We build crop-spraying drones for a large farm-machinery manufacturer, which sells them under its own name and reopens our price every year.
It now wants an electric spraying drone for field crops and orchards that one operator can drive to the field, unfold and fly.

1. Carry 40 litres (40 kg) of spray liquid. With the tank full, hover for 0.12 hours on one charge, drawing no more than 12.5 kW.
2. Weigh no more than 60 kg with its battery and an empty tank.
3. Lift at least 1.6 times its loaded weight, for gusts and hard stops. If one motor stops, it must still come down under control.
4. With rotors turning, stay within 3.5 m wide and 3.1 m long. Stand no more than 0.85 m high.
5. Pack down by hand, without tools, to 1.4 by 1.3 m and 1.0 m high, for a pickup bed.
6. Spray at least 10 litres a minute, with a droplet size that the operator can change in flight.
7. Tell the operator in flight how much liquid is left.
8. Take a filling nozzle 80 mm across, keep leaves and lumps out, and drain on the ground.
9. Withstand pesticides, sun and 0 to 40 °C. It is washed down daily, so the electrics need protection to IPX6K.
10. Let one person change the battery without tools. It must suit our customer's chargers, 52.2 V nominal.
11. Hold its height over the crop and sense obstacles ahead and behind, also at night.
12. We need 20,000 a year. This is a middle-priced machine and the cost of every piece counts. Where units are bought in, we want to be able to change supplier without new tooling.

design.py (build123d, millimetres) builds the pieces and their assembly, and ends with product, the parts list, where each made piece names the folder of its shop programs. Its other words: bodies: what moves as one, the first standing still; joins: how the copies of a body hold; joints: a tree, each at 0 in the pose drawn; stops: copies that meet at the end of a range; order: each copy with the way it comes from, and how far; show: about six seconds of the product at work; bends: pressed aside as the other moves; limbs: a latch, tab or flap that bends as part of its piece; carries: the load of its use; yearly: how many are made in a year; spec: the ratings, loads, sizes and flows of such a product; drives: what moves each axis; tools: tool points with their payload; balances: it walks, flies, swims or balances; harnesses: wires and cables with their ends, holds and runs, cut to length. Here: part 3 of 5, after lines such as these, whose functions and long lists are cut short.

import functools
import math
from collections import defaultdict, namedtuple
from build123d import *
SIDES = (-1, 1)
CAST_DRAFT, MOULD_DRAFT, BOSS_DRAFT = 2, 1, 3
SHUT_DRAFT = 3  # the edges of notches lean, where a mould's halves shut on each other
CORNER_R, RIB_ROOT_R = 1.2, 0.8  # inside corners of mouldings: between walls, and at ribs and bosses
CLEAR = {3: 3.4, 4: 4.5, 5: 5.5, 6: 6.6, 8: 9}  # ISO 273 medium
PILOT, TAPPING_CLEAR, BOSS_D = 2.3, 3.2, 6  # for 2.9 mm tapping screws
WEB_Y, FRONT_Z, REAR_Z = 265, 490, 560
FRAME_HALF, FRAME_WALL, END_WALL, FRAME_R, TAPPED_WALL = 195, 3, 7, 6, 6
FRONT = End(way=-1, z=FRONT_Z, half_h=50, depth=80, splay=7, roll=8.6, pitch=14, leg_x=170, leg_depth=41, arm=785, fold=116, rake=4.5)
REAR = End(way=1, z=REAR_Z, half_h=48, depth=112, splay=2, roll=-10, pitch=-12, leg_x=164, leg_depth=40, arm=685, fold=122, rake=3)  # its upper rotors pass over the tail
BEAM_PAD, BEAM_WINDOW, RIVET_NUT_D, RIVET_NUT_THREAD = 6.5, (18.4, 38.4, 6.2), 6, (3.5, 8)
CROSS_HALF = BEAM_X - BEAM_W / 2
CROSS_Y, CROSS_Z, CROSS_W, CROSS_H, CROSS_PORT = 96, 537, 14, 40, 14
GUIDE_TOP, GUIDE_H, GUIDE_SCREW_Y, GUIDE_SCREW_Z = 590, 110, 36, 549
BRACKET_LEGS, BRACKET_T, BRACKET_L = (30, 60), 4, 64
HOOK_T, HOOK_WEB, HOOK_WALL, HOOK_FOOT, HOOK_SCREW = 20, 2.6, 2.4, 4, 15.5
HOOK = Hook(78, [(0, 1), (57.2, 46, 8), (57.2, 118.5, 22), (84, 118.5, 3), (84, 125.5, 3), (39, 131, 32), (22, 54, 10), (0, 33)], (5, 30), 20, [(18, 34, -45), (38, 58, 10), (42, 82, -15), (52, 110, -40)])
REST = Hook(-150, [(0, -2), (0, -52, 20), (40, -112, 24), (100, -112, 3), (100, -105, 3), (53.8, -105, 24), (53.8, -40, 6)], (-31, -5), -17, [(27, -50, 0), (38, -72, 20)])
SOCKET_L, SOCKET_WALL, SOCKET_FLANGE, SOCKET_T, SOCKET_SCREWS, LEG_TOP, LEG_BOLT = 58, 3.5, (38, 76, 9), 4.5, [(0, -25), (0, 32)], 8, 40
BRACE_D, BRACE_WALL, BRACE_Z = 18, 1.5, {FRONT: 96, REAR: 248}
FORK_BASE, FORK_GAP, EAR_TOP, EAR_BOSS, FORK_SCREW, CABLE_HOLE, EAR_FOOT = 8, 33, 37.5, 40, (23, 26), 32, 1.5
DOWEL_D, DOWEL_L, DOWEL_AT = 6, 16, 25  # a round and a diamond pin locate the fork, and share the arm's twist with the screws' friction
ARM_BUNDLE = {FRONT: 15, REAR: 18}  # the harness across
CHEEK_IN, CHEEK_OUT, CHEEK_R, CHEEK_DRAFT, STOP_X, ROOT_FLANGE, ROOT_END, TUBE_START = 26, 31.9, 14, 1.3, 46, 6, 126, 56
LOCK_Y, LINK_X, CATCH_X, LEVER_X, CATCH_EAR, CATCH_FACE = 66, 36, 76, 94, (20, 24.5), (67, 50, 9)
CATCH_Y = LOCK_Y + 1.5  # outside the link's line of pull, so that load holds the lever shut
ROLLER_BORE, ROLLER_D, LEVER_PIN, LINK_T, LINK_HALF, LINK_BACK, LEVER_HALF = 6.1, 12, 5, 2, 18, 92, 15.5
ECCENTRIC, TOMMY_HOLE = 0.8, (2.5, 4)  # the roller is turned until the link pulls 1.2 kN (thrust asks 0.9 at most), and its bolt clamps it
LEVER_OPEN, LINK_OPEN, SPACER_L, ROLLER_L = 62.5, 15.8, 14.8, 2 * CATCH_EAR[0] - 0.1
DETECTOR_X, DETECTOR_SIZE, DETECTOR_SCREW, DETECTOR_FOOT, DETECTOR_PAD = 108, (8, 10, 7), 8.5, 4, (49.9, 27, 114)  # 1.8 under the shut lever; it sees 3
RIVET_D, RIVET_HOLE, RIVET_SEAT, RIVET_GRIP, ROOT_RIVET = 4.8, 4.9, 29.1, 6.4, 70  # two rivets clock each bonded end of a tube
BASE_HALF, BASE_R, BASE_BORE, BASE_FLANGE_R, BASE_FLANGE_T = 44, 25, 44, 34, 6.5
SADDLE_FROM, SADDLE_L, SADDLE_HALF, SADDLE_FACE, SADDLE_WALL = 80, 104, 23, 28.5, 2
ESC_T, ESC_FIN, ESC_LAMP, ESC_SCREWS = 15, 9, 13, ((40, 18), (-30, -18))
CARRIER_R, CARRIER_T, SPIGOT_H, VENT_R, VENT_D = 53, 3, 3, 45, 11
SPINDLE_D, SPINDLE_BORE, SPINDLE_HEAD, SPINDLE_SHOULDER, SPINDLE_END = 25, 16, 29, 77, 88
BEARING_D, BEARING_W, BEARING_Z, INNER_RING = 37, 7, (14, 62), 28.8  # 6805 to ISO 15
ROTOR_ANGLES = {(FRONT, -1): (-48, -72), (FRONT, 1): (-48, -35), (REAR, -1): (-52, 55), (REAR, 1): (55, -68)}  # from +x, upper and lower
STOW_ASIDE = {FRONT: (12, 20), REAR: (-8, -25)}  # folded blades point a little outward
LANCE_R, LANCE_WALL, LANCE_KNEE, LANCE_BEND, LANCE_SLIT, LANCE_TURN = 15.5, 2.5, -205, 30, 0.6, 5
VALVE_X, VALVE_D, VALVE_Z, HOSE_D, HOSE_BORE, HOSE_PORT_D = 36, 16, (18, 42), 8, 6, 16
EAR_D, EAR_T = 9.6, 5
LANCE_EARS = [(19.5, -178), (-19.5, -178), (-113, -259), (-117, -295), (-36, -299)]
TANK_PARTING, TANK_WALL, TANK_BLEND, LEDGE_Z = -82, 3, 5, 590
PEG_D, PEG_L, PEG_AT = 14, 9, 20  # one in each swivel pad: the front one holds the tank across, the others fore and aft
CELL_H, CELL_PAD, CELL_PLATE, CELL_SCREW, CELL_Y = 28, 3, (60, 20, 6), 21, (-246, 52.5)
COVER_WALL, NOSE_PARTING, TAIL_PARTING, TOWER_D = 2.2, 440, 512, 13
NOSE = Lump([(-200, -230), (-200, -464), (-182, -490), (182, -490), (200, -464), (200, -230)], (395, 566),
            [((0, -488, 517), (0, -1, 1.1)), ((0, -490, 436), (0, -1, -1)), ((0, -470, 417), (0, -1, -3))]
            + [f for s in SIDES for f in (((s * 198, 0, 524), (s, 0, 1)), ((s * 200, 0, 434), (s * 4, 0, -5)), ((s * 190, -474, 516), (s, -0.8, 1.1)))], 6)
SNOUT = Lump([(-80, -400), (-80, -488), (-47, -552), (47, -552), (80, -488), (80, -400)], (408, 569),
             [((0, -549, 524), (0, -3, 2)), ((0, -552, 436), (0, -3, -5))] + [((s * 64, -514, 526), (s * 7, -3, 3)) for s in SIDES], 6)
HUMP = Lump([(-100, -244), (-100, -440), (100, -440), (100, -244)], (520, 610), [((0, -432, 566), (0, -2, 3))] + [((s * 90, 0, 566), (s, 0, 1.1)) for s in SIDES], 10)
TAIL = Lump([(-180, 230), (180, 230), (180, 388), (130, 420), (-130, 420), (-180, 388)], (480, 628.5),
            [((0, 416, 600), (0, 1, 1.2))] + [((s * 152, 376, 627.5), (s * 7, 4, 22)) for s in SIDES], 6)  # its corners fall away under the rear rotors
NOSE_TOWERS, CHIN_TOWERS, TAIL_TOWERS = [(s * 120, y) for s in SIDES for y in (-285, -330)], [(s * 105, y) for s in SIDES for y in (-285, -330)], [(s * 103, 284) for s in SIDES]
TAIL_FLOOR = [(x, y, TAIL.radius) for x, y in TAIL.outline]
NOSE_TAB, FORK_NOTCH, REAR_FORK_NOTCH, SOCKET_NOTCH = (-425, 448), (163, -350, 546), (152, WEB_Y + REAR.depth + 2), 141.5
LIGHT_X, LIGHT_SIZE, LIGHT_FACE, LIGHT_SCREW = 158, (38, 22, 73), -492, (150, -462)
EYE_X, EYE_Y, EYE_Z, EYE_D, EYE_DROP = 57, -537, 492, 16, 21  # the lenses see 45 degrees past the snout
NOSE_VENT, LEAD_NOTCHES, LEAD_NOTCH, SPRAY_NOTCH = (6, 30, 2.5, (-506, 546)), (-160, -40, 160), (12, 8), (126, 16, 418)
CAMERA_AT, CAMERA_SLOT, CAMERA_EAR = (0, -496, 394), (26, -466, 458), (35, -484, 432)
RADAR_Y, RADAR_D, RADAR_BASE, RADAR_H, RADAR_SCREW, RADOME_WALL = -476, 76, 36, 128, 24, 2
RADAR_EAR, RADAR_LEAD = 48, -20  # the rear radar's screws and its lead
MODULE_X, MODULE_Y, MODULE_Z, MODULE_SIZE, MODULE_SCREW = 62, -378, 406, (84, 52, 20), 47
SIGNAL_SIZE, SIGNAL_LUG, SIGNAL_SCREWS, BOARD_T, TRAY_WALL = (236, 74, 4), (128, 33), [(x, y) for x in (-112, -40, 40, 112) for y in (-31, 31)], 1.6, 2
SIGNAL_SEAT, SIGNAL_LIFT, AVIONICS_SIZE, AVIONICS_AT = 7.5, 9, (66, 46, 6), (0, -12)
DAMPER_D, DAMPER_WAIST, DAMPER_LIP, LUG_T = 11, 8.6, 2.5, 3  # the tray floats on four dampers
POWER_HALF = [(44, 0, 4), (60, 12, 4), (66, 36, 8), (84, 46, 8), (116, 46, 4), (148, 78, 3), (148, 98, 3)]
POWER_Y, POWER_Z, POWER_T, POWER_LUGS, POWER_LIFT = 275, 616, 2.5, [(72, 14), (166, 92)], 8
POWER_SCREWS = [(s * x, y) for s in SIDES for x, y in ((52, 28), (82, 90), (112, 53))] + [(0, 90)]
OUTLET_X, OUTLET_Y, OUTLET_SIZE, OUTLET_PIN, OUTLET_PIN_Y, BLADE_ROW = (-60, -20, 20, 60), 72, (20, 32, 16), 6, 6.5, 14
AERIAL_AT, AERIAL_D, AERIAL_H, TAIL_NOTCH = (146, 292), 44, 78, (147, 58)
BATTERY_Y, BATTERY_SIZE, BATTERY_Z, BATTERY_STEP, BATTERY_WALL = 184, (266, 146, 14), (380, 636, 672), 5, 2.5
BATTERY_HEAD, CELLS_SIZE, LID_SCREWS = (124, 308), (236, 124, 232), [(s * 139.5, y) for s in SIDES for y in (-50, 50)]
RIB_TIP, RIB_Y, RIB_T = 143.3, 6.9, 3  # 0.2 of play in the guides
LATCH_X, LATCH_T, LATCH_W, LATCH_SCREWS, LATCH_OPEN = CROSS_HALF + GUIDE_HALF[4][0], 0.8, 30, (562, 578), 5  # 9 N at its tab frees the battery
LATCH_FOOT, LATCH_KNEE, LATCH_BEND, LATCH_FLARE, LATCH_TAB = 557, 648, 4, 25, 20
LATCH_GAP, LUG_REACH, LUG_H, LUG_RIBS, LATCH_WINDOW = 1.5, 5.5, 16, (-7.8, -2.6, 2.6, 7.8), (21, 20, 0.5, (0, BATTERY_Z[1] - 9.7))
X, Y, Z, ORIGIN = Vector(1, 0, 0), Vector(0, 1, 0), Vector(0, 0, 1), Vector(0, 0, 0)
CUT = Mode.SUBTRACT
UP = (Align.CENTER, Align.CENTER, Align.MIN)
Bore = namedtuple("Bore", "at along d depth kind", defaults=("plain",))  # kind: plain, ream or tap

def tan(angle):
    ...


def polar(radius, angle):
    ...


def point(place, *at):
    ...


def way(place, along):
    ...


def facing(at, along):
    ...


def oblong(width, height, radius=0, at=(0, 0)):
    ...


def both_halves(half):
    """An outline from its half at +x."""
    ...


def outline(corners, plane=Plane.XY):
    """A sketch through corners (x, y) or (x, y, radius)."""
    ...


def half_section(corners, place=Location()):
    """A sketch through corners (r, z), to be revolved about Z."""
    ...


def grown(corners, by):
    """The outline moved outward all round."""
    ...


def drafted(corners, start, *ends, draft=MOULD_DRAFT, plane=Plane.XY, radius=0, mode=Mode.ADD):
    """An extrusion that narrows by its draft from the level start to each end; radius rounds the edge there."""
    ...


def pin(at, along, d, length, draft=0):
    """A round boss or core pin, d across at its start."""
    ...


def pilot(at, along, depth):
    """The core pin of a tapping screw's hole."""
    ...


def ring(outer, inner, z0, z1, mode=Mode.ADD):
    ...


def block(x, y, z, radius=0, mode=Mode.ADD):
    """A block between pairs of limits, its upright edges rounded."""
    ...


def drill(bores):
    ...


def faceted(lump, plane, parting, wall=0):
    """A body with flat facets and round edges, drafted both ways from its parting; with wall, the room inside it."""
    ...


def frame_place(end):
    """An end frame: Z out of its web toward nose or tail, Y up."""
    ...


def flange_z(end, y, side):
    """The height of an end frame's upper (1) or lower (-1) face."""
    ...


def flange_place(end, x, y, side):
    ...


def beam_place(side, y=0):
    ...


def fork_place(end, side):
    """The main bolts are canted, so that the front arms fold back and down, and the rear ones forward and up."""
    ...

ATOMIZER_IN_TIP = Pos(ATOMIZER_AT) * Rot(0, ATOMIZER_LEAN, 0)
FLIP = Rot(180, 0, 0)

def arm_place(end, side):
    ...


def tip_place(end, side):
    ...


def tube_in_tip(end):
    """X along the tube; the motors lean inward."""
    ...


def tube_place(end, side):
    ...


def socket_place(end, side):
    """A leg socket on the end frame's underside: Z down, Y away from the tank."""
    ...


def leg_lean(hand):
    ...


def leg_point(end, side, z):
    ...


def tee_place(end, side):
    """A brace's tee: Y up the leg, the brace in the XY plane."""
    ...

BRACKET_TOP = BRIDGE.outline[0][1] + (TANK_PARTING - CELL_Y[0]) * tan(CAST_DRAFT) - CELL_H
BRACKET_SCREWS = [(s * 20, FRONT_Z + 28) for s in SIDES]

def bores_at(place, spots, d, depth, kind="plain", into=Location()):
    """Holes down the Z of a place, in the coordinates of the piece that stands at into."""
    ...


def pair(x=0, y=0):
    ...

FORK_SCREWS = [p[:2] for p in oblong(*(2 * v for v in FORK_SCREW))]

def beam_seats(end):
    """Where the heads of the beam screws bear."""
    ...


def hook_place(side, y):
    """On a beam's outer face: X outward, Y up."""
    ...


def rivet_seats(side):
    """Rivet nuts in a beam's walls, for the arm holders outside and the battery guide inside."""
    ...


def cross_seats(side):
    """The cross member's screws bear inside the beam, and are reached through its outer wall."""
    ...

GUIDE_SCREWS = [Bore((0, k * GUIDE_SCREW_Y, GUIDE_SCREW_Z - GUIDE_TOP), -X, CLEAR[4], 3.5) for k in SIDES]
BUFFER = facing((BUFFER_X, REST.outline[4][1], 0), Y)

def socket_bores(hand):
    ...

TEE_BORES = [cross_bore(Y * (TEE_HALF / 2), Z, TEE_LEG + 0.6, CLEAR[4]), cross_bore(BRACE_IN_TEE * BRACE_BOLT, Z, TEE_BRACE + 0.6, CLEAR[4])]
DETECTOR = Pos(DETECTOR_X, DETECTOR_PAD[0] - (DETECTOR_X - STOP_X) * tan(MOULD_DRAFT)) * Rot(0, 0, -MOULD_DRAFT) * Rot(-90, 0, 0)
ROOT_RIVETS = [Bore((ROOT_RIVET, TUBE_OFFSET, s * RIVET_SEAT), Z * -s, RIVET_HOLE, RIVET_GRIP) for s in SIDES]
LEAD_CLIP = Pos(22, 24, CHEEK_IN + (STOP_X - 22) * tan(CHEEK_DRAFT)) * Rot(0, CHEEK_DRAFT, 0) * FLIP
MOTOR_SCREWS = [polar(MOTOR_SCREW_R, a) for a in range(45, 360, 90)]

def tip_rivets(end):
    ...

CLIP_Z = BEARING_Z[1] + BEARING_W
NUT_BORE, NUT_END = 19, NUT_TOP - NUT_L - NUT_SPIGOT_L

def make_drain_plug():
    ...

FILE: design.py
def make_float_switch():
    with BuildPart() as switch:
        add(make_drain_plug())
        revolve(half_section([(0, 0), (3, 0), (3, -24), (7.5, -24), (7.5, -50), (0, -50)]), Axis.Z)
    return switch.part


def make_load_cell():
    with BuildPart() as cell:
        block((-CELL_SCREW - 6, CELL_SCREW + 6), (-10, 10), (0, 4), 5)
        revolve(half_section([(0, 4), (10, 4), (10, 18), (6, 19), (6, CELL_H - CELL_PAD - 1), (0, CELL_H - CELL_PAD - 1)]), Axis.Z)
        with Locations((0, 0, CELL_H - CELL_PAD)):
            Sphere(4.02, mode=CUT)
        drill([Bore((*at, 4), -Z, CLEAR[4], 5) for at in pair(x=CELL_SCREW)])
    return cell.part


def make_load_pad():
    """It swivels in the load cell and lies flat under the tank's ledge, whose peg enters it."""
    with BuildPart() as pad:
        revolve(half_section([(0, -4), (2, -3.45), (3.45, -2), (4, 0), (0, 0)]), Axis.Z)
        extrude(outline(oblong(*CELL_PLATE)), CELL_PAD, dir=Z)
        drill([Bore((-PEG_AT, 0, 0), Z, PEG_D + 0.4, CELL_PAD)])
    return pad.part


# ---------------------------------------------------------------- covers and sensors

NOSE_END, CHIN_END = (Plane((0, -WEB_Y - 4, NOSE_PARTING), z_dir=(0, -1, s * tan(MOULD_DRAFT))) for s in SIDES)
TAIL_END = Plane((0, WEB_Y - 1, TAIL_PARTING), z_dir=(0, 1, -tan(MOULD_DRAFT)))


@functools.cache
def nose_body(wall=0):
    with BuildPart() as body:
        add(faceted(NOSE, Plane.XY, NOSE_PARTING, wall))
        for lump in (HUMP, SNOUT):
            add(faceted(lump, Plane.XY, NOSE_PARTING, wall))
            if not wall:
                fillet(body.edges(Select.NEW), CORNER_R)
    return body.part


def tower_pins(end, spots, side):
    feet = [Vector(x, y, flange_z(end, y, side)) for x, y in spots]
    return [pin(foot + Z * (side * 3), Z * side, TOWER_D - 4, 60, -MOULD_DRAFT) + pin(foot - Z * (side * 0.1), Z * side, CLEAR[4], 4) for foot in feet]


def towers(end, spots, side, skin):
    """Hollow screw towers from a cover's skin to the end frame."""
    for x, y in spots:
        foot = Vector(x, y, flange_z(end, y, side))
        add(pin(foot - Z * side, Z * side, TOWER_D, abs(skin - foot.Z), -MOULD_DRAFT).split(Plane(flange_place(end, x, y, side))))
        fillet(edges(Select.NEW), RIB_ROOT_R)
    add(tower_pins(end, spots, side), mode=CUT)


def nose_notches():
    """Openings in the upper shell's edge for the forks and the camera."""
    cutter = lambda corners, top: drafted(corners, top, NOSE_PARTING - 1, draft=-SHUT_DRAFT, mode=Mode.PRIVATE)
    x, y, z = FORK_NOTCH
    return [cutter(oblong(50, 130, 0, (s * (x + 25), y + 65)), z) for s in SIDES] + [cutter(oblong(2 * CAMERA_SLOT[0], 30, 0, (0, SNOUT.outline[2][1])), CAMERA_SLOT[2])]


def light_cores():
    """The lights' windows are drawn forward, like the eyes."""
    wide, deep, high = LIGHT_SIZE
    return [drafted(oblong(wide + 1, high + 0.4, 0, (s * LIGHT_X, NOSE_PARTING + high / 2)), -LIGHT_FACE - deep / 2, 120 - LIGHT_FACE, draft=-MOULD_DRAFT, plane=Plane.XZ, mode=Mode.PRIVATE) for s in SIDES]


def eye_cores():
    return [pin((s * EYE_X, -502, z), -Y, EYE_D, 120, -MOULD_DRAFT) for s in SIDES for z in (EYE_Z, EYE_Z - EYE_DROP)]


def vent_cores():
    return [drafted(oblong(*NOSE_VENT), s * 40, s * 240, draft=-MOULD_DRAFT, plane=Plane.YZ, mode=Mode.PRIVATE) for s in SIDES]


def bulkhead(end, face, edge, side, wall, notches=()):
    """What lies beyond the inner face of a cover's end wall, which stands from its edge up (1) or down (-1); notches: x, width, level."""
    with BuildPart() as beyond:
        drafted(oblong(500, 80, 0, (0, end.way * (face + wall - 40))), edge, edge + side * 90, draft=-MOULD_DRAFT)
        for x, wide, level in notches:
            drafted(oblong(wide, 200, 0, (x, end.way * face)), edge - side, level, draft=BOSS_DRAFT, mode=CUT)
    return beyond.part


def along_end_wall(candidates, end):
    return candidates.filter_by(lambda edge: end.offset(COVER_WALL).contains(edge @ 0.5, 0.05))


def cover_room(inside, beyond, end):
    """The room in a cover, with a round corner along its end wall."""
    with BuildPart() as room:
        add(inside)
        add(beyond, mode=CUT)
        fillet(along_end_wall(room.edges(Select.NEW), end), CORNER_R)
    return room.part


def nose_bulkhead(wall):
    edge = FRONT_Z + FRONT.half_h + 1
    return bulkhead(FRONT, WEB_Y + 4 + (edge - NOSE_PARTING) * tan(MOULD_DRAFT), edge, 1, wall, [(x, LEAD_NOTCH[0], edge + LEAD_NOTCH[1]) for x in LEAD_NOTCHES])


def chin_bulkhead(wall):
    return bulkhead(FRONT, WEB_Y + 4, NOSE_PARTING - 1, -1, wall, [SPRAY_NOTCH])


def tail_bulkhead(wall):
    edge = REAR_Z + REAR.half_h + 1
    return bulkhead(REAR, WEB_Y - 1 + (edge - TAIL_PARTING) * tan(MOULD_DRAFT), edge, 1, wall, [(0, BATTERY_HEAD[0] + 12, TAIL.ends[1])])


NOSE_SIDE = NOSE.outline[-1][0] - (NOSE_TAB[1] - NOSE_PARTING) * tan(CAST_DRAFT)
TAB_SEATS = [facing((s * NOSE_SIDE, *NOSE_TAB), (s, 0, tan(CAST_DRAFT))) for s in SIDES]
NOSE_BORES = [b for seat in TAB_SEATS for b in bores_at(seat, [(0, 0)], 2.5, COVER_WALL + 1)]
CHIN_BORES = [b for seat in TAB_SEATS for b in bores_at(seat * Pos(0, 0, -COVER_WALL), [(0, 0)], 1.7, 9)]
RADAR = Pos(0, RADAR_Y, SNOUT.ends[1])
RADAR_SCREWS = [polar(RADAR_SCREW, a) for a in (90, 210, 330)]


@functools.cache
def nose_moulding():
    with BuildPart() as shell:
        add(nose_body())
        add(cover_room(nose_body(COVER_WALL), nose_bulkhead(COVER_WALL), NOSE_END), mode=CUT)
        split(bisect_by=Plane.XY.offset(NOSE_PARTING))
        split(bisect_by=NOSE_END)
        add(nose_notches() + light_cores() + eye_cores() + vent_cores(), mode=CUT)
        towers(FRONT, NOSE_TOWERS, 1, NOSE.ends[1])
        drill(bores_at(RADAR, RADAR_SCREWS, CLEAR[4], 4) + bores_at(RADAR, [(0, 0)], 22, 4))
    return shell.part


def make_nose_cover():
    with BuildPart() as shell:
        add(nose_moulding())
        drill(NOSE_BORES)
    return shell.part


CHIN_BOSSES = [(s * x, y, z) for s in SIDES for x, y, z in ((*LIGHT_SCREW, NOSE_PARTING), CAMERA_EAR, (MODULE_X - MODULE_SCREW, MODULE_Y, MODULE_Z), (MODULE_X + MODULE_SCREW, MODULE_Y, MODULE_Z))]

def chin_openings():
    """Room for the leg sockets and the camera."""
    cutter = lambda corners: drafted(corners, NOSE_PARTING + 1, NOSE.ends[0] - 5, draft=SHUT_DRAFT, mode=Mode.PRIVATE)
    front = FORK_NOTCH[1] - (FORK_NOTCH[2] - NOSE_PARTING) * tan(SHUT_DRAFT)
    return [cutter(oblong(76, 140, 8, (s * (SOCKET_NOTCH + 38), front + 70))) for s in SIDES] + [cutter(oblong(2 * CAMERA_SLOT[0] + 4, 100, 4, (0, CAMERA_SLOT[1] - 50)))]


@functools.cache
def chin_moulding():
    inside = nose_body(COVER_WALL / 2)
    with BuildPart() as shell:
        add(nose_body())
        add(nose_body(COVER_WALL) - chin_bulkhead(COVER_WALL), mode=CUT)
        split(bisect_by=Plane.XY.offset(NOSE_PARTING), keep=Keep.BOTTOM)
        split(bisect_by=CHIN_END)
        add(chin_openings(), mode=CUT)
        fillet(along_end_wall(shell.edges(), CHIN_END).sort_by(Axis.Z)[0], CORNER_R)
        towers(FRONT, CHIN_TOWERS, -1, NOSE.ends[0])
        add([pin(at, -Z, BOSS_D, 45, -0.6) & inside for at in CHIN_BOSSES])
        fillet(shell.edges(Select.NEW).filter_by_position(Axis.Z, NOSE.ends[0], NOSE_PARTING - 1), RIB_ROOT_R)
        add([pilot(at, -Z, 8.5) for at in CHIN_BOSSES], mode=CUT)
        for side in SIDES:  # a rib on each wall rises into the upper shell and takes its screw
            x = NOSE_SIDE - COVER_WALL - 0.3
            for middle, top in ((x - 3.5, NOSE_TAB[1] + 3), (x - 1, NOSE_PARTING - 0.5)):
                add(drafted(oblong(7, 4, 0, (side * middle, NOSE_TAB[0])), top, 412, draft=-0.55, mode=Mode.PRIVATE) & inside)
    return shell.part


def make_chin_cover():
    with BuildPart() as shell:
        add(chin_moulding())
        drill(CHIN_BORES)
    return shell.part


def tail_body(wall=0):
    return faceted(TAIL, Plane.XY, TAIL_PARTING, wall)


def tail_notches():
    (x, y), top = REAR_FORK_NOTCH, flange_z(REAR, WEB_Y + REAR.depth, 1) + 2
    return [drafted(oblong(40, 130, 0, (s * (x + 20), y - 65)), top, TAIL_PARTING - 1, draft=-SHUT_DRAFT, mode=Mode.PRIVATE) for s in SIDES]


def make_tail_cover():
    top = TAIL.ends[1]
    with BuildPart() as hood:
        add(tail_body())
        add(cover_room(tail_body(COVER_WALL), tail_bulkhead(COVER_WALL), TAIL_END), mode=CUT)
        split(bisect_by=Plane.XY.offset(TAIL_PARTING))
        split(bisect_by=TAIL_END)
        add(tail_notches(), mode=CUT)
        drafted(oblong(BATTERY_HEAD[0] + 6, 120, 8, (0, BATTERY_HEAD[1] - 57)), top + 1, top - 4, mode=CUT)
        add([pin((s * AERIAL_AT[0], AERIAL_AT[1] - 0.8, top + 1), -Z, AERIAL_D + 1.5, 5, MOULD_DRAFT) for s in SIDES], mode=CUT)
        towers(REAR, TAIL_TOWERS, 1, top)
    return hood.part


def make_tail_floor():
    """It shuts the tail cover from below, as far as the rear frame's mouth; its lip lies inside the cover."""
    with BuildPart() as floor:
        drafted(TAIL_FLOOR, TAIL_PARTING, TAIL_PARTING - COVER_WALL)
        drafted(grown(TAIL_FLOOR, -COVER_WALL - 0.2), TAIL_PARTING, TAIL_PARTING + 6, draft=CAST_DRAFT)
        drafted(grown(TAIL_FLOOR, -COVER_WALL - 1.8), TAIL_PARTING + 6, TAIL_PARTING, mode=CUT)
        split(bisect_by=Plane((0, WEB_Y + REAR.depth + 0.4, TAIL_PARTING), z_dir=(0, 1, -tan(MOULD_DRAFT))))
        drafted(oblong(6, 22, 2.5, (RADAR_LEAD, WEB_Y + REAR.depth)), TAIL_PARTING - COVER_WALL, TAIL_PARTING, draft=BOSS_DRAFT, mode=CUT)
    return floor.part


def hinge_grommet(end):
    """Slit; it lines the hole through frame and fork, grips the arm's harness, and flares toward the hinge."""
    hole, bore, top = CABLE_HOLE / 2, ARM_BUNDLE[end] / 2, FORK_BASE + 2
    with BuildPart() as grommet:
        revolve(half_section([(bore, -END_WALL - 2), (hole + 2, -END_WALL - 2), (hole + 2, -END_WALL), (hole, -END_WALL), (hole, FORK_BASE), (hole + 2, FORK_BASE), (hole + 2, top), (hole - 2, top), (bore, 0)]), Axis.Z)
    return grommet.part


def make_hose_grommet():
    with BuildPart() as grommet:
        ring(HOSE_PORT_D + 3, HOSE_D, -FRAME_WALL - 2, 2)
        ring(2 * HOSE_PORT_D, HOSE_PORT_D, -FRAME_WALL, 0, mode=CUT)
    return grommet.part


def make_position_aerial():
    r = AERIAL_D / 2
    with BuildPart() as aerial:
        revolve(half_section([(0, -11), (6, -11), (6, 0), (r - 2, 0), (r - 2, 17), (r, 17), (r, 44), (r - 2, 46), (r - 3, AERIAL_H, 4), (0, AERIAL_H)]), Axis.Z)
    return aerial.part


def make_radar_drive():
    r = RADAR_D / 2
    with BuildPart() as drive:
        revolve(half_section([(0, 0), (r + 2, 0), (r, RADAR_BASE), (r - RADOME_WALL - 0.1, RADAR_BASE), (r - RADOME_WALL - 0.15, RADAR_BASE + 6), (5.05, RADAR_BASE + 6), (5.05, 15), (0, 15)]), Axis.Z)
        drill([Bore((*at, 0), Z, 4, 10) for at in RADAR_SCREWS])
    return drive.part


def make_radar_array():
    with BuildPart() as array:
        ring(10, 0, 15.1, RADAR_BASE + 8)
        ring(56, 0, RADAR_BASE + 8, RADAR_BASE + 11)
        block((-28, 28), (-6, 6), (RADAR_BASE + 11, RADAR_H - 10), 2)
    return array.part


def make_radome():
    r, t = RADAR_D / 2, RADOME_WALL
    with BuildPart() as dome:
        revolve(half_section([(r - t, RADAR_BASE), (r, RADAR_BASE), (r - 1.5, RADAR_H, 7), (0, RADAR_H), (0, RADAR_H - t), (r - 1.5 - t, RADAR_H - t, 7 - t)]), Axis.Z)
    return dome.part


def make_rear_radar():
    with BuildPart() as radar:
        block((-55, 55), (-10, 10), (0, 3), 6)
        block((-40, 40), (-35, 35), (0, 42), 10)
        chamfer(radar.edges().group_by(Axis.Z)[-1], 6)
        drill([Bore((*at, 3), -Z, CLEAR[4], 4) for at in pair(x=RADAR_EAR)])
    return radar.part


LAMP_Z, LAMP_D = (19, 54), 24


def make_work_light():
    wide, deep, high = LIGHT_SIZE
    reach, aside = LIGHT_SCREW[1] - LIGHT_FACE, LIGHT_X - LIGHT_SCREW[0]
    with BuildPart() as light:
        extrude(outline(oblong(wide, high, 6, (0, high / 2)), Plane.XZ), deep, dir=Y)
        block((-13, 13), (deep - 4, reach + 5), (0, 2), 3)
        drill([Bore((0, 0, z), Y, LAMP_D, 4) for z in LAMP_Z] + [Bore((s * aside, reach, 2), -Z, TAPPING_CLEAR, 3) for s in SIDES])
    return light.part


def make_light_lens():
    with BuildPart() as lens:
        revolve(half_section([(0, -4), (LAMP_D / 2, -4), (LAMP_D / 2, 1.5, 1.4), (0, 1.5)]), Axis.Z)
    return lens.part


GIMBAL_TOP, STEREO_Y, STEREO_SCREW = CAMERA_SLOT[2] - 1, -486, 17


def make_camera_mount():
    half, (_, y, z) = CAMERA_SLOT[0] - 1, CAMERA_AT
    with BuildPart() as mount:
        extrude(outline([(-470, 420), (-470, GIMBAL_TOP), (-544, GIMBAL_TOP), (-544, 446), (-518, 420)], Plane.YZ), half, both=True)
        block((-CAMERA_EAR[0] - 5, CAMERA_EAR[0] + 5), (CAMERA_EAR[1] - 6, CAMERA_EAR[1] + 6), (CAMERA_EAR[2], CAMERA_EAR[2] + 2), 4)
        for side in SIDES:
            extrude(outline(oblong(26, 44, 12, (y, z + 9)), Plane.YZ.offset(side * half)), 8, dir=X * -side)
        add(pin((-half + 3, y, z), X, 6.1, 2 * half - 6), mode=CUT)
        drill([Bore((s * CAMERA_EAR[0], *CAMERA_EAR[1:]), Z, TAPPING_CLEAR, 3) for s in SIDES] + [Bore((s * STEREO_SCREW, STEREO_Y - 24, GIMBAL_TOP), -Z, 4, 9) for s in SIDES])
    return mount.part


def make_pilot_camera():
    with BuildPart() as camera:
        Box(33, 30, 30)
        fillet(camera.edges(), 6)
        add([pin(ORIGIN, -Y, 20, 21), pin(X * -21.9, X, 6, 43.8)])
        add(pin(Y * -21, Y, 15, 2, 45), mode=CUT)
    return camera.part


def make_stereo_camera():
    with BuildPart() as module:
        block((-EYE_X - 9, EYE_X + 9), (STEREO_Y - 10, STEREO_Y + 10), (EYE_Z - EYE_DROP - 8, EYE_Z + 11), 3)
        block((-12, 12), (STEREO_Y - 8, STEREO_Y + 8), (GIMBAL_TOP, EYE_Z), 3)
        block((-23, 23), (STEREO_Y - 30, STEREO_Y + 9), (GIMBAL_TOP, GIMBAL_TOP + 3), 4)
        add([pin((s * EYE_X, STEREO_Y, z), -Y, 13, STEREO_Y - EYE_Y) for s in SIDES for z in (EYE_Z, EYE_Z - EYE_DROP)])
        drill([Bore((s * STEREO_SCREW, STEREO_Y - 24, GIMBAL_TOP), Z, CLEAR[4], 4) for s in SIDES])
    return module.part


def cased_module():
    wide, deep, high = MODULE_SIZE
    with BuildPart() as module:
        block((-wide / 2, wide / 2), (-deep / 2, deep / 2), (0, high), 5)
        block((-20, 20), (-14, 14), (high, high + 1.5), 2)
        block((-MODULE_SCREW - 4, MODULE_SCREW + 4), (-5, 5), (0, 2), 4)
        drill([Bore((*at, 0), Z, TAPPING_CLEAR, 3) for at in pair(x=MODULE_SCREW)])
    return module.part


# ---------------------------------------------------------------- boards and battery

AVIONICS_SCREWS = [(s * 40, -31) for s in SIDES]
SIGNAL_LUGS = [p[:2] for p in oblong(*(2 * v for v in SIGNAL_LUG))]


def make_signal_board():
    with BuildPart() as board:
        extrude(outline(oblong(*SIGNAL_SIZE)), BOARD_T, dir=Z)
        drill([Bore((*at, 0), Z, TAPPING_CLEAR, 3) for at in SIGNAL_SCREWS])
    return board.part


def make_signal_tray():
    rim = grown(oblong(*SIGNAL_SIZE), 1 + TRAY_WALL)
    with BuildPart() as tray:
        drafted(rim, 0, SIGNAL_LIFT + 4)
        for x, y in SIGNAL_LUGS:
            drafted(oblong(20, 15, 7, (x - math.copysign(2.5, x), y)), 0, LUG_T)
        drafted(grown(rim, -TRAY_WALL), SIGNAL_LIFT + 4, TRAY_WALL, radius=CORNER_R, mode=CUT)
        add([pin((*at, SIGNAL_LIFT), -Z, BOSS_D, SIGNAL_LIFT - 1, -MOULD_DRAFT) for at in SIGNAL_SCREWS])
        fillet(tray.edges(Select.NEW), RIB_ROOT_R)
        add([pilot((*at, SIGNAL_LIFT), -Z, SIGNAL_LIFT) for at in SIGNAL_SCREWS], mode=CUT)
        drill([Bore((*at, 0), Z, DAMPER_WAIST, LUG_T + 1) for at in SIGNAL_LUGS])
    return tray.part


def make_tray_damper():
    with BuildPart() as damper:
        ring(DAMPER_D, 4.2, -DAMPER_LIP, LUG_T + DAMPER_LIP)
        ring(2 * DAMPER_D, DAMPER_WAIST, 0, LUG_T, mode=CUT)
    return damper.part


def make_avionics_cover():
    plan = oblong(*AVIONICS_SIZE, AVIONICS_AT)
    with BuildPart() as cover:
        drafted(plan, 0, 14, draft=CAST_DRAFT)
        fillet(cover.edges().group_by(Axis.Z)[-1], 3)
        for x, y in AVIONICS_SCREWS:
            drafted(oblong(16, 8, 3.5, (x - math.copysign(4, x), y)), 0, 1.6, draft=CAST_DRAFT)
        room = drafted(grown(plan, -1.6), 0, 12.4, draft=CAST_DRAFT, mode=Mode.PRIVATE)
        add(room.fillet(1.4, room.edges().group_by(Axis.Z)[-1]), mode=CUT)
        drill([Bore((*at, 0), Z, TAPPING_CLEAR, 3) for at in AVIONICS_SCREWS])
    return cover.part


POWER_SLOT = (32, 10, 4.9, (0, 43))
CONNECTOR_SIZE, CONNECTOR_SEAL = (84, 18), 1.5
CONNECTOR_PINS = {side: [(side * 19 + 2.9 * i, 2.9 * j) for i in range(-4, 5) for j in range(-2, 3)] for side in SIDES}


def make_power_board():
    with BuildPart() as board:
        extrude(outline(both_halves(POWER_HALF)), POWER_T, dir=Z)
        extrude(outline(oblong(*POWER_SLOT)), POWER_T, dir=Z, mode=CUT)
        drill([Bore((*at, 0), Z, TAPPING_CLEAR, 3) for at in POWER_SCREWS] + [Bore((x, OUTLET_Y + s * OUTLET_PIN_Y, 0), Z, OUTLET_PIN + 0.2, 3) for x in OUTLET_X for s in SIDES])
        drill([Bore((x, BLADE_ROW + y, 0), Z, 1.6, 3) for pins in CONNECTOR_PINS.values() for x, y in pins])
    return board.part


def make_power_tray():
    """It lies over the board, open side down; z = 0 is the board's upper face."""
    rim = grown(both_halves(POWER_HALF), 1 + TRAY_WALL)
    seat = Plane(Pos(0, -POWER_Y, -POWER_Z) * flange_place(REAR, 0, POWER_Y, 1))
    with BuildPart() as tray:
        drafted(rim, -POWER_T, POWER_LIFT, radius=CORNER_R + TRAY_WALL)
        for x, y in ((s * x, y) for s in SIDES for x, y in POWER_LUGS):
            drafted(oblong(28, 14, 6.5, (x - math.copysign(7, x), y)), -POWER_T, 1)
            add(pin((x, y, -POWER_T), -Z, 10, 8, MOULD_DRAFT).split(seat))
            drill([Bore((x, y, 1), -Z, CLEAR[4], 12)])
        drafted(grown(rim, -TRAY_WALL), -POWER_T, POWER_LIFT - TRAY_WALL, radius=CORNER_R, mode=CUT)
        add([pin((*at, 0), Z, BOSS_D, POWER_LIFT - 1, -MOULD_DRAFT) for at in POWER_SCREWS])
        fillet(tray.edges(Select.NEW), RIB_ROOT_R)
        add([pilot((*at, 0), Z, POWER_LIFT + 1) for at in POWER_SCREWS], mode=CUT)
        drafted(grown(oblong(*CONNECTOR_SIZE, 3, (0, BLADE_ROW)), 0.8 * CONNECTOR_SEAL), POWER_LIFT - 3, POWER_LIFT + 1, mode=CUT)
    return tray.part


def battery_blades(play=0):
    """The tapered pins draw the pack's floating socket into line before the blades meet it."""
    top = POWER_LIFT + 3
    pins = [pin((*at, top), Z, 4 + play, 15) + pin((*at, top + 15), Z, 4 + play, 5 + play, 17) for at in pair(x=38)]
    with Locations((0, 0, top)), GridLocations(42, 0, 2, 1), GridLocations(5, 0, 6, 1):
        return Box(1.5 + play, 10 + play, 14 + play, align=UP, mode=Mode.PRIVATE).solids() + pins


def make_connector_seal():
    """The tray's opening squeezes it by a fifth, and its collar lies between tray and board."""
    with BuildPart() as seal:
        for grow, high, mode in ((CONNECTOR_SEAL + 2, POWER_LIFT - TRAY_WALL, Mode.ADD), (CONNECTOR_SEAL, POWER_LIFT, Mode.ADD), (0, POWER_LIFT, CUT)):
            extrude(outline(grown(oblong(*CONNECTOR_SIZE, 3), grow)), high, dir=Z, mode=mode)
    return seal.part


def make_battery_connector():
    with BuildPart() as plug:
        extrude(outline(oblong(*CONNECTOR_SIZE, 3)), POWER_LIFT + 3, dir=Z)
        add(battery_blades() + [pin((*at, 0), -Z, 1.4, POWER_T + 1) for pins in CONNECTOR_PINS.values() for at in pins])
    return plug.part


def make_power_outlet():
    wide, long, high = OUTLET_SIZE
    with BuildPart() as outlet:
        extrude(outline(oblong(wide, long, wide / 2 - 1)), high, dir=Z)
        add([pin((*at, 0), -Z, OUTLET_PIN, POWER_T + 1.5) for at in pair(y=OUTLET_PIN_Y)])
    return outlet.part


BATTERY_TOP = oblong(2 * (LATCH_X - LATCH_GAP), BATTERY_SIZE[1] + BATTERY_STEP, BATTERY_SIZE[2])


def make_battery_latch():
    """A leaf on the right guide; its window drops over the lug on the battery's case."""
    with BuildPart() as leaf:
        knee = Axis((LATCH_T + LATCH_BEND, 0, LATCH_KNEE), Y)
        section = outline(oblong(LATCH_T, LATCH_W, 0, (LATCH_T / 2, 0)), Plane.XY.offset(LATCH_KNEE))
        extrude(section, LATCH_KNEE - LATCH_FOOT, dir=-Z)
        revolve(section, knee, LATCH_FLARE)
        extrude(section.rotate(knee, LATCH_FLARE), LATCH_TAB, dir=Z.rotate(Axis.Y, LATCH_FLARE))
        extrude(outline(oblong(*LATCH_WINDOW), Plane.YZ), LATCH_T, dir=X, mode=CUT)
        drill([Bore((0, 0, z), X, CLEAR[3], 1) for z in LATCH_SCREWS])
    return leaf.part


def make_battery_case():
    """Its step rests on the guides, its ribs slide in them, and a ramped lug takes the latch."""
    floor, rim, _ = BATTERY_Z
    with BuildPart() as case:
        drafted(oblong(*BATTERY_SIZE), GUIDE_TOP, floor, draft=0.8, radius=CORNER_R + BATTERY_WALL)
        drafted(BATTERY_TOP, rim, GUIDE_TOP)
        fillet(case.faces().filter_by(Plane.XY).sort_by(Axis.Z)[1].inner_wires()[0].edges(), CORNER_R)
        for side in SIDES:
            for y in (-RIB_Y, RIB_Y):
                drafted(oblong(RIB_T, GUIDE_H, 0, (y, GUIDE_TOP + 1 - GUIDE_H / 2)), side * (BATTERY_SIZE[0] / 2 - 2), side * RIB_TIP, draft=0.6, plane=Plane.YZ)
                fillet(case.edges(Select.NEW).sort_by(SortBy.LENGTH)[-2:], RIB_ROOT_R)
        wall = BATTERY_TOP[1][0]
        for y in LUG_RIBS:
            rib = drafted(oblong(LUG_REACH + 1, RIB_T, 0, (wall + (LUG_REACH - 1) / 2, y)), rim, rim - LUG_H - 3, draft=0.6, mode=Mode.PRIVATE)
            add(rib.split(Plane((wall, 0, rim - LUG_H), z_dir=(2 - LUG_H, 0, LUG_REACH))))
        drafted(grown(oblong(*BATTERY_SIZE), -BATTERY_WALL), GUIDE_TOP + 3, floor + BATTERY_WALL, draft=0.8, radius=CORNER_R, mode=CUT)
        drafted(grown(BATTERY_TOP, -BATTERY_WALL), rim, GUIDE_TOP + BATTERY_WALL, radius=CORNER_R, mode=CUT)
        add([pin((*at, rim), -Z, BOSS_D - 0.8, rim - GUIDE_TOP - 1, -0.55) for at in LID_SCREWS])
        add([pilot((*at, rim), -Z, 12) for at in LID_SCREWS], mode=CUT)
    return case.part


HEAD_Y = BATTERY_HEAD[1] - BATTERY_Y
LID_PLAN = both_halves([BATTERY_TOP[1], BATTERY_TOP[2], (BATTERY_HEAD[0] / 2, BATTERY_TOP[2][1], 5), (BATTERY_HEAD[0] / 2, HEAD_Y, 8)])
BUTTON_AT, HANDLE_SPAN, HANDLE_FOOT, PACK_TOP = (0, 50), 120, 8, BATTERY_Z[2] - BATTERY_WALL


def make_battery_lid():
    _, rim, top = BATTERY_Z
    with BuildPart() as lid:
        drafted(LID_PLAN, rim, top, draft=CAST_DRAFT, radius=CORNER_R + BATTERY_WALL)
        with BuildPart(mode=CUT) as room:
            drafted(grown(LID_PLAN, -BATTERY_WALL), rim, top - BATTERY_WALL, draft=CAST_DRAFT)
            for x, y in LID_SCREWS:
                drafted(oblong(29, 13, 6, (x + math.copysign(8, x), y)), rim, top, draft=-CAST_DRAFT, mode=CUT)
            fillet(room.edges() - room.edges().group_by(Axis.Z)[0], CORNER_R)
        for x, y in LID_SCREWS:
            drafted(oblong(24, 8, 3.5, (x + math.copysign(8, x), y)), rim + BATTERY_WALL, top + 1, draft=-CAST_DRAFT, mode=CUT)
        drill([Bore((*at, rim), Z, TAPPING_CLEAR, 4) for at in LID_SCREWS] + [Bore((*BUTTON_AT, top), -Z, 17, 4)] + [Bore((*at, top), -Z, CLEAR[5], 4) for at in pair(x=HANDLE_SPAN / 2)])
    return lid.part


def make_battery_handle():
    half = HANDLE_SPAN / 2
    with BuildPart() as handle:  # bolted through the lid into the pack's frame
        extrude(outline([(-half - 7, 0), (-half - 7, 30, 14), (half + 7, 30, 14), (half + 7, 0), (half - 7, 0), (half - 7, 22, 6), (-half + 7, 22, 6), (-half + 7, 0)], Plane.XZ), 9, both=True)
        drill([Bore((*at, 30), -Z, d, depth) for at in pair(x=half) for d, depth in ((CLEAR[5], 31), (9.5, 30 - HANDLE_FOOT))])
    return handle.part


def make_cell_pack():
    """Fourteen pouch cells under their management unit, whose socket reaches over the connector."""
    (wide, deep, high), floor, socket = CELLS_SIZE, BATTERY_Z[0] + BATTERY_WALL, POWER_Y + BLADE_ROW - BATTERY_Y
    with BuildPart() as pack:
        with Locations((0, 0, floor)), GridLocations(0, deep / 14, 1, 14):
            Box(wide, deep / 14 - 0.8, high, align=UP)
        block((-wide / 2 - 5, wide / 2 + 5), (-67.4, 67.4), (floor, floor + 20), 9)
        chamfer(pack.faces().sort_by(Axis.Z)[0].edges(), CORNER_R)
        block((-wide / 2 + 5, wide / 2 - 5), (-deep / 2, deep / 2), (floor + high, BATTERY_Z[1] + 22), 5)
        block((-50, 50), (0, socket + 13), (BATTERY_Z[1] + 3, BATTERY_Z[1] + 22), 4)
        block((-48, 48), (socket - 12, socket + 12), (POWER_Z + POWER_LIFT + 3.5, BATTERY_Z[1] + 4), 4)
        add([pin((*at, BATTERY_Z[1]), Z, 20, PACK_TOP - BATTERY_Z[1]) for at in pair(x=HANDLE_SPAN / 2)] + [pin((*BUTTON_AT, BATTERY_Z[1]), Z, 16, BATTERY_Z[2] - BATTERY_Z[1] + 1)])
        add([Pos(0, socket, POWER_Z) * b for b in battery_blades(0.04)], mode=CUT)
        drill([Bore((*at, PACK_TOP), -Z, 5, 12) for at in pair(x=HANDLE_SPAN / 2)])
    return pack.part


# ---------------------------------------------------------------- standard parts

HEADS = {"ISO4762": {3: (5.5, 3, 2.5), 4: (7, 4, 3), 5: (8.5, 5, 4), 6: (10, 6, 5)}, "ISO7380": {4: (7.6, 2.2, 2.5), 5: (9.5, 2.75, 3)}, "TAPPING": {2.2: (4, 1.6, 1.5), 2.9: (5.5, 2.4, 2)}}
NUTS = {3: (5.5, 4), 4: (7, 5), 5: (8, 6.2), 6: (10, 7), 8: (13, 9.2), 12: (18, 6)}


def screw(standard, d, length):
    across, high, key = HEADS[standard][d]
    r = across / 2
    crown = [(r, high - 0.4), (r - 0.4, high)] if standard == "ISO4762" else [(r, 0.25 * high), (0.8 * r, 0.72 * high), (0.5 * r, high)]
    with BuildPart() as bolt:
        revolve(half_section([(0, -length), (0.38 * d, -length), (d / 2, 0.12 * d - length), (d / 2, 0), (r, 0), *crown, (0, high)]), Axis.Z)
        with BuildSketch(Plane.XY.offset(high)):
            RegularPolygon(key / 2, 6, major_radius=False)
        extrude(amount=-0.55 * high, mode=CUT)
    return bolt.part


def nut(d):
    with BuildPart() as hexagon:
        with BuildSketch():
            RegularPolygon(NUTS[d][0] / 2, 6, major_radius=False)
            Circle(d / 2, mode=CUT)
        extrude(amount=NUTS[d][1])
    return hexagon.part


def flange_bolt(length):
    """M6 to DIN 6921."""
    with BuildPart() as bolt:
        revolve(half_section([(0, -length), (3, -length), (3, 0), (7.1, 0), (7.1, 1.1), (4.5, 2.2), (0, 2.2)]), Axis.Z)
        with BuildSketch():
            RegularPolygon(5, 6, major_radius=False)
        extrude(amount=6.6)
    return bolt.part


def make_blind_rivet():
    r = RIVET_D / 2
    with BuildPart() as rivet:
        revolve(half_section([(0, -RIVET_GRIP - 4), (3.5, -RIVET_GRIP - 3), (3.5, -RIVET_GRIP), (r, -RIVET_GRIP), (r, 0), (5, 0), (5, 0.7), (1.5, 1.8), (1.5, 0.5), (0, 0.5)]), Axis.Z)
    return rivet.part


def make_rivet_nut():
    neck, end = RIVET_NUT_THREAD
    with BuildPart() as insert:
        ring(RIVET_NUT_D, 4.7, 0, neck)
        ring(RIVET_NUT_D, 4, neck, end)
    return insert.part


def shoulder_bolt(d, thread):
    with BuildPart() as bolt:
        with BuildSketch():
            RegularPolygon(0.8 * d, 6, major_radius=False)
        extrude(amount=d / 2)
        ring(d - 0.03, 0, -2 * EAR_BOSS + 0.2, 0)
        ring(thread, 0, -2 * EAR_BOSS - 1.5 * thread, 0)
    return bolt.part


# ---------------------------------------------------------------- where each copy stands, what holds it, and when it goes in

# Screws in tapped metal, the spindle caps, link aerials and lance nuts take threadlocker; the nuts on bolts are self-locking.
PLACES, BODIES = defaultdict(list), defaultdict(list, frame=[])
ORDER, JOINS, JOINTS, STOPS, DRIVES = [], [], [], [], []
ARMS = {1: (FRONT, -1), 2: (FRONT, 1), 3: (REAR, 1), 4: (REAR, -1)}
LEVELS = {"upper": Location(), "lower": FLIP}
TAPPER = "Tapping screw 2.9x9.5"


def placed(name, place, body="frame"):
    PLACES[name].append(place)
    BODIES[body].append(copy := f"{name}-{len(PLACES[name])}")
    return copy


def step(steps, copies, source=None, travel=30):
    steps.append({"put": copies, **({"from": source, "travel": travel} if source is not None else {})})


def fit(steps, name, place, source=None, travel=30, body="frame"):
    """Puts one copy in, from a direction in its own axes."""
    step(steps, [copy := placed(name, place, body)], None if source is None else way(place, source), travel)
    return copy


def fit_group(steps, name, inner, source, travel):
    steps.append({"group": name, "steps": inner})
    step(steps, ["@" + name], source, travel)


def fasten(steps, name, place, spots=((0, 0),), body="frame"):
    """Screws or nuts that go in down the Z of a place."""
    copies = [placed(name, place * Pos(*spot), body) for spot in spots]
    step(steps, copies, way(place, Z), float(name.rpartition("x")[2]) + 2 if "x" in name else 16)
    return copies


def bolt_through(steps, name, nut_name, place, bore):
    fasten(steps, name, place * facing(bore.at, -bore.along))
    fasten(steps, nut_name, place * facing(bore.at + bore.along * (bore.depth - 1), bore.along))


def hinge(name, on, place, along=Z, **more):
    JOINTS.append({"name": name, "type": "hinge", "on": on, "moves": name, "at": place.position, "axis": way(place, along), **more})


def build_frame():
    fit(ORDER, "Front frame", frame_place(FRONT))
    for side, name in zip(SIDES, ("Left beam", "Right beam")):
        beam = fit(ORDER, name, beam_place(side), Y)
        JOINS.extend([fit(ORDER, "Rivet nut", seat * FLIP, -Z, 10), beam, "crimp"] for seat in rivet_seats(side))
    fit(ORDER, "Cross member", Pos(0, CROSS_Y, CROSS_Z), Z, 70)
    fit(ORDER, "Rear frame", frame_place(REAR), Z)
    for seat in beam_seats(FRONT) + beam_seats(REAR):
        fasten(ORDER, "Screw M6x20", seat)
    for side in SIDES:
        for seat in cross_seats(side):
            fasten(ORDER, "Screw M6x16", seat)
        guide = Pos(side * CROSS_HALF, BATTERY_Y, GUIDE_TOP) * Rot(0, 0, 90 - 90 * side)
        fit(unit := [], "Battery guide", guide)
        if side > 0:
            fit(unit, "Battery latch", Pos(LATCH_X, BATTERY_Y), X, 15)
            for z in LATCH_SCREWS:
                bolt_through(unit, "Screw M3x8", "Nut M3", Pos(LATCH_X, BATTERY_Y), Bore(Vector(-2.5, 0, z), X, CLEAR[3], 3.5 + LATCH_T))
        fit_group(ORDER, f"guide {SIDES.index(side) + 1}", unit, way(guide, -X), 30)
        for bore in GUIDE_SCREWS:
            fasten(ORDER, "Button screw M4x12", guide * facing(Vector(bore.at) - X * 2.5, -X))
        for name, hook in (("Arm hook", HOOK), ("Arm rest", REST)):
            fit(ORDER, name, hook_place(side, hook.y), X)
            fasten(ORDER, "Button screw M4x12", hook_place(side, hook.y) * Plane.YZ.offset(HOOK_FOOT - 0.15).location * Pos(hook.screw, 0), pair(y=HOOK_SCREW))
        JOINS.append([fit(ORDER, "Arm buffer", hook_place(side, REST.y) * BUFFER, Z, 12), f"Arm rest-{SIDES.index(side) + 1}", "snap"])
    fit(ORDER, "Cell bracket", Pos(0, -WEB_Y, BRACKET_TOP) * Rot(0, 180, 0), Y)
    for x, z in BRACKET_SCREWS:
        fasten(ORDER, "Button screw M4x10", facing((x, BRACKET_T - WEB_Y, z), Y))
    for cell, on_beam in zip(CELLS, (False, True, True)):
        ball = point(cell, 0, 0, CELL_H - CELL_PAD)
        fit(ORDER, "Load cell", cell, Z)
        fasten(ORDER, "Button screw M4x16" if on_beam else "Button screw M4x8", cell * Pos(0, 0, 4), pair(x=CELL_SCREW))
        fit(ORDER, "Load pad", Pos(ball) * Rot(math.copysign(CAST_DRAFT, ball.Y - TANK_PARTING), 0, 90 * on_beam), Z, 10)
    for n, (end, side) in ARMS.items():
        seat = fork_place(end, side) * Plane.YZ.location
        fork = fit(ORDER, "Hinge fork", fork_place(end, side), X)
        for name, at in zip(("Dowel", "Diamond pin"), pair(x=DOWEL_AT)):
            JOINS.append([fit(ORDER, name, seat * Pos(*at, FORK_BASE - DOWEL_L), Z, DOWEL_L), fork, "press"])
        step(ORDER, [placed("Nut M6", seat * Pos(*at, -END_WALL) * FLIP) for at in FORK_SCREWS], way(seat, X), 30)
        fasten(ORDER, "Screw M6x25", seat * Pos(0, 0, FORK_BASE), FORK_SCREWS)
        JOINS.append([fit(ORDER, "Front arm grommet" if end is FRONT else "Rear arm grommet", seat, Z, 25), "Front frame-1" if end is FRONT else "Rear frame-1", "snap"])


def build_landing_gear():
    gear = []
    for side, name in zip(SIDES, ("Left hoop", "Right hoop")):
        steps = gear if side < 0 else []
        fit(steps, name, Location())
        for end in (FRONT, REAR):
            hand = -side * end.way
            fit(steps, "Right tee shell", tee_place(end, side), Z)
            fit(steps, "Left tee shell", tee_place(end, side), -Z)
            bolt_through(steps, "Screw M4x40", "Nut M4", tee_place(end, side), TEE_BORES[0])
            fit(steps, "Right socket" if hand > 0 else "Left socket", socket_place(end, side), -leg_lean(hand), SOCKET_L)
            bolt_through(steps, "Screw M5x45", "Nut M5", socket_place(end, side), socket_bores(hand)[2])
        if side < 0:
            for end, tube in ((FRONT, "Front brace"), (REAR, "Rear brace")):
                fit(gear, tube, Pos(0, leg_point(end, 1, BRACE_Z[end]).Y, BRACE_Z[end]), X, 35)
        else:
            fit_group(gear, "right hoop", steps, X, 35)
    for end, side in ARMS.values():
        bolt_through(gear, "Screw M4x30", "Nut M4", tee_place(end, side), TEE_BORES[1])
    fit_group(ORDER, "landing gear", gear, -Z, 30)
    for end, side in ARMS.values():
        step(ORDER, [placed("Nut M5", socket_place(end, side) * Pos(*at, -FRAME_WALL) * FLIP) for at in SOCKET_SCREWS], X * -side, 20)
        fasten(ORDER, "Screw M5x16", socket_place(end, side) * Pos(0, 0, SOCKET_T), SOCKET_SCREWS)


def spin(n, level):
    """1 if the rotor turns anticlockwise seen from above: each turns against its partner and its neighbours."""
    return (1 if n % 2 else -1) * (1 if level == "upper" else -1)


def motor_place(n, level):
    return tip_place(*ARMS[n]) * LEVELS[level] * Pos(0, 0, BASE_HALF)


def rotor_turn(n, level):
    """The angle of the blades from the arm, seen from above."""
    outward = way(tip_place(*ARMS[n]), X)
    return ROTOR_ANGLES[ARMS[n]][level == "lower"] - math.degrees(math.atan2(outward.Y, outward.X))


def rotor_place(n, level):
    return tip_place(*ARMS[n]) * Rot(0, 0, rotor_turn(n, level)) * LEVELS[level] * Pos(0, 0, BASE_HALF)

def build_motor(steps, n, level):
    arm, rotor, fixed, turning, inner, outer = f"arm {n}", f"{level} rotor {n}", motor_place(n, level), rotor_place(n, level), [], []
    carrier = fit(inner, "Stator carrier", fixed, body=arm)
    JOINS.append([spindle := fit(inner, "Spindle", fixed, -Z, 95, arm), carrier, "press"])
    JOINS.append([stator := fit(inner, "Stator", fixed, Z, 85, arm), carrier, "glue"])
    fit_group(steps, f"{level} stator {n}", inner, way(fixed, Z), 12)
    fasten(steps, "Screw M5x10", fixed * Pos(0, 0, CARRIER_T), MOTOR_SCREWS, arm)
    wheel = fit(outer, "Rotor bell", turning, body=rotor)
    JOINS.append([magnets := fit(outer, "Magnet ring", turning, -Z, 45, rotor), wheel, "glue"])
    for z, source in zip(BEARING_Z, (-Z, Z)):
        rings = [placed("Bearing outer ring", turning * Pos(0, 0, z), rotor), placed("Bearing inner ring", turning * Pos(0, 0, z), arm)]
        step(outer, rings, way(turning, source), 16)
        JOINS.append([rings[0], wheel, "press"])
        if z == BEARING_Z[0]:
            fit(outer, "Bearing spacer", turning * Pos(0, 0, z + BEARING_W), Z, 60, arm)
    fit_group(steps, f"{level} bell {n}", outer, way(fixed, Z), 85)
    JOINS.append([fit(steps, "Circlip", fixed * Pos(0, 0, CLIP_Z), Z, 22, arm), spindle, "snap"])
    hinge(rotor, arm, tip_place(*ARMS[n]))
    DRIVES.append({"joint": rotor, "by": [stator, magnets], "rated": 9, "peak": 17, "speed": 15000})


def stowed(n):
    """Both rotors' blades folded along the arm, and its lock open."""
    pose = {}
    for level, aside in zip(LEVELS, STOW_ASIDE[ARMS[n][0]]):
        pose[f"{level} rotor {n}"] = round((270 - rotor_turn(n, level) + aside * ARMS[n][1]) % 360 - 180)
        pose |= {f"{level} blade {n}a": 90, f"{level} blade {n}b": -90}
    return pose | {f"lever {n}": LEVER_OPEN, f"link {n}": LINK_OPEN}


def build_arm(n):
    (end, side), body, steps = ARMS[n], f"arm {n}", []
    arm, tip = arm_place(end, side), tip_place(end, side)
    along = tip * tube_in_tip(end)
    upright = lambda x, y: arm * Pos(x, y) * (Location() if way(arm, Z).Z > 0 else FLIP)
    root = fit(steps, "Arm root", arm, body=body)
    for turn in LEVELS.values():
        JOINS.append([fit(steps, "Hinge bush", arm * turn * Pos(0, 0, CHEEK_OUT), Z, 10, body), root, "press"])
    roller = fit(steps, "Catch roller", arm * Pos(CATCH_X, CATCH_Y, -ROLLER_L / 2), Y, 20, body)
    catch = upright(CATCH_X, CATCH_Y + ECCENTRIC)
    fasten(steps, "Screw M6x60", catch * Pos(0, 0, CATCH_EAR[1]), body=body)
    fasten(steps, "Nut M6", catch * FLIP * Pos(0, 0, CATCH_EAR[1]), body=body)
    fit(steps, "Arm detector", arm * DETECTOR, Z, 10, body)
    fasten(steps, "Screw M3x8", arm * DETECTOR * Pos(0, 0, DETECTOR_FOOT), pair(y=DETECTOR_SCREW), body)
    JOINS.append([fit(steps, "Lead clip", arm * LEAD_CLIP, Z, 10, body), root, "glue"])
    tube = fit(steps, "Front arm tube" if end is FRONT else "Rear arm tube", tube_place(end, side), -Z, 75, body)
    step(steps, [base := placed("Motor base" if end is FRONT else "Rear motor base", tip, body)], way(arm, X), 55)
    for holder, place, bores in ((root, arm, ROOT_RIVETS), (base, tip, tip_rivets(end))):
        JOINS.append([tube, holder, "glue"])
        JOINS.extend([fit(steps, "Blind rivet", place * facing(bore.at, -bore.along), Z, 14, body), holder, "stake"] for bore in bores)
    for level, turn in LEVELS.items():
        saddle = along * turn * Pos(-SADDLE_FROM - SADDLE_L / 2, 0, 0) * Rot(-90, 0, 0)
        JOINS.append([fit(steps, "ESC saddle", saddle, Z, 20, body), tube, "glue"])
        step(steps, [placed(name, saddle * Pos(0, 0, SADDLE_FACE), body) for name in ("Speed controller", "Arm lamp")], way(saddle, Z), 10)
        fasten(steps, TAPPER, saddle * Pos(0, 0, SADDLE_FACE + 3), ESC_SCREWS, body)
        build_motor(steps, n, level)
    fit(steps, "Spindle cap", motor_place(n, "upper") * Pos(0, 0, SPINDLE_SHOULDER), Z, 15, body)
    fit_group(ORDER, body, steps, way(arm, X), 70)
    fit(ORDER, "Main bolt", upright(0, 0) * Pos(0, 0, EAR_BOSS), Z, 95)
    fasten(ORDER, "Nut M8", upright(0, 0) * FLIP * Pos(0, 0, EAR_BOSS))

    lock, link_body, lever_body = [], f"link {n}", f"lever {n}"
    link = fit(lock, "Lock link", arm, body=link_body)
    lever = fit(lock, "Lock lever", arm, X, 30, lever_body)
    JOINS.append([fit(lock, "Lever pin", arm * Pos(LEVER_X, LOCK_Y, -LINK_HALF), Z, 40, lever_body), lever, "press"])
    ORDER.extend([{"group": f"lock {n}", "steps": lock}, {"put": [f"@lock {n}"], "path": [way(arm, X) * x + way(arm, Y) * y for x, y in ((2.9, 0), (0.5, 10), (30, 36))]}])  # the lip hooks under the roller
    for turn in LEVELS.values():
        spacer = placed("Link spacer", arm * Pos(LINK_X, LOCK_Y) * turn * Pos(0, 0, FORK_GAP - SPACER_L))
        ORDER.append({"put": [spacer], "path": [way(arm, X) * x + way(arm, Y) * y for x, y in ((4.5, 15), (40, 35))]})
    fit(ORDER, "Link bolt", upright(LINK_X, LOCK_Y) * Pos(0, 0, EAR_BOSS), Z, 92)
    fasten(ORDER, "Nut M6", upright(LINK_X, LOCK_Y) * FLIP * Pos(0, 0, EAR_BOSS))

    first = stowed(5 - n) | {f"arm {5 - n}": FRONT.fold} if end is REAR else {}
    hinge(body, "frame", arm, -Z, range=[0, end.fold], after=first | stowed(n), holds_by=[lever, roller])
    hinge(link_body, "frame", arm * Pos(LINK_X, LOCK_Y), range=[0, LINK_OPEN], after={lever_body: LEVER_OPEN}, holds_by="hand")
    hinge(lever_body, link_body, arm * Pos(LEVER_X, LOCK_Y), range=[0, LEVER_OPEN], holds_by=[lever, roller])
    holder = f"{'Arm rest' if end is FRONT else 'Arm hook'}-{SIDES.index(side) + 1}"
    for joint, at, between in ((body, 0, [root, f"Hinge fork-{n}"]), (body, end.fold, [tube, holder]), (link_body, 0, [link, root]), (link_body, LINK_OPEN, [link, root]),
                               (lever_body, 0, [lever, root]), (lever_body, LEVER_OPEN, [lever, link])):
        STOPS.append({"joint": joint, "at": at, "between": between})


def lance_place(n):
    return tip_place(*ARMS[n]) * Rot(0, 0, ARMS[n][1] * LANCE_TURN)


def build_lance(n):
    body, disc, tip = f"arm {n}", f"atomizer {n}", lance_place(n)
    pod = tip * ATOMIZER_IN_TIP
    union = fit(ORDER, "Lance nut", motor_place(n, "lower") * Pos(0, 0, SPINDLE_SHOULDER), Z, 15, body)
    JOINS.append([fit(ORDER, "Cable bush", tip * Pos(0, 0, NUT_END), -Z, 14, body), union, "press"])
    half = fit(ORDER, "Lance body", tip, Y, 30, body)
    step(unit := [], motor := [placed("Atomizer motor", pod, body), placed("Atomizer shaft", pod, disc)])
    valve = fit(unit, "Drip valve", pod, X, 10, body)
    fit_group(ORDER, f"spinner {n}", unit, way(tip, -Y), 40)
    cover = fit(ORDER, "Lance cover", tip, -Y, 30, body)
    fasten(ORDER, "Tapping screw 2.9x13", tip * Plane.XZ.offset(EAR_T).location, LANCE_EARS, body)
    JOINS.extend([shell, held, "clamp"] for shell in (half, cover) for held in (union, motor[0], valve))
    fit(ORDER, "Atomizer disc", pod, -Z, 16, disc)
    fasten(ORDER, "Screw M3x10", pod * Pos(0, 0, -15.5) * FLIP, body=disc)
    hinge(disc, body, pod)
    DRIVES.append({"joint": disc, "by": motor, "rated": 0.25, "peak": 0.4, "speed": 84000})  # flinging 6 L/min at full speed takes 0.235 N m
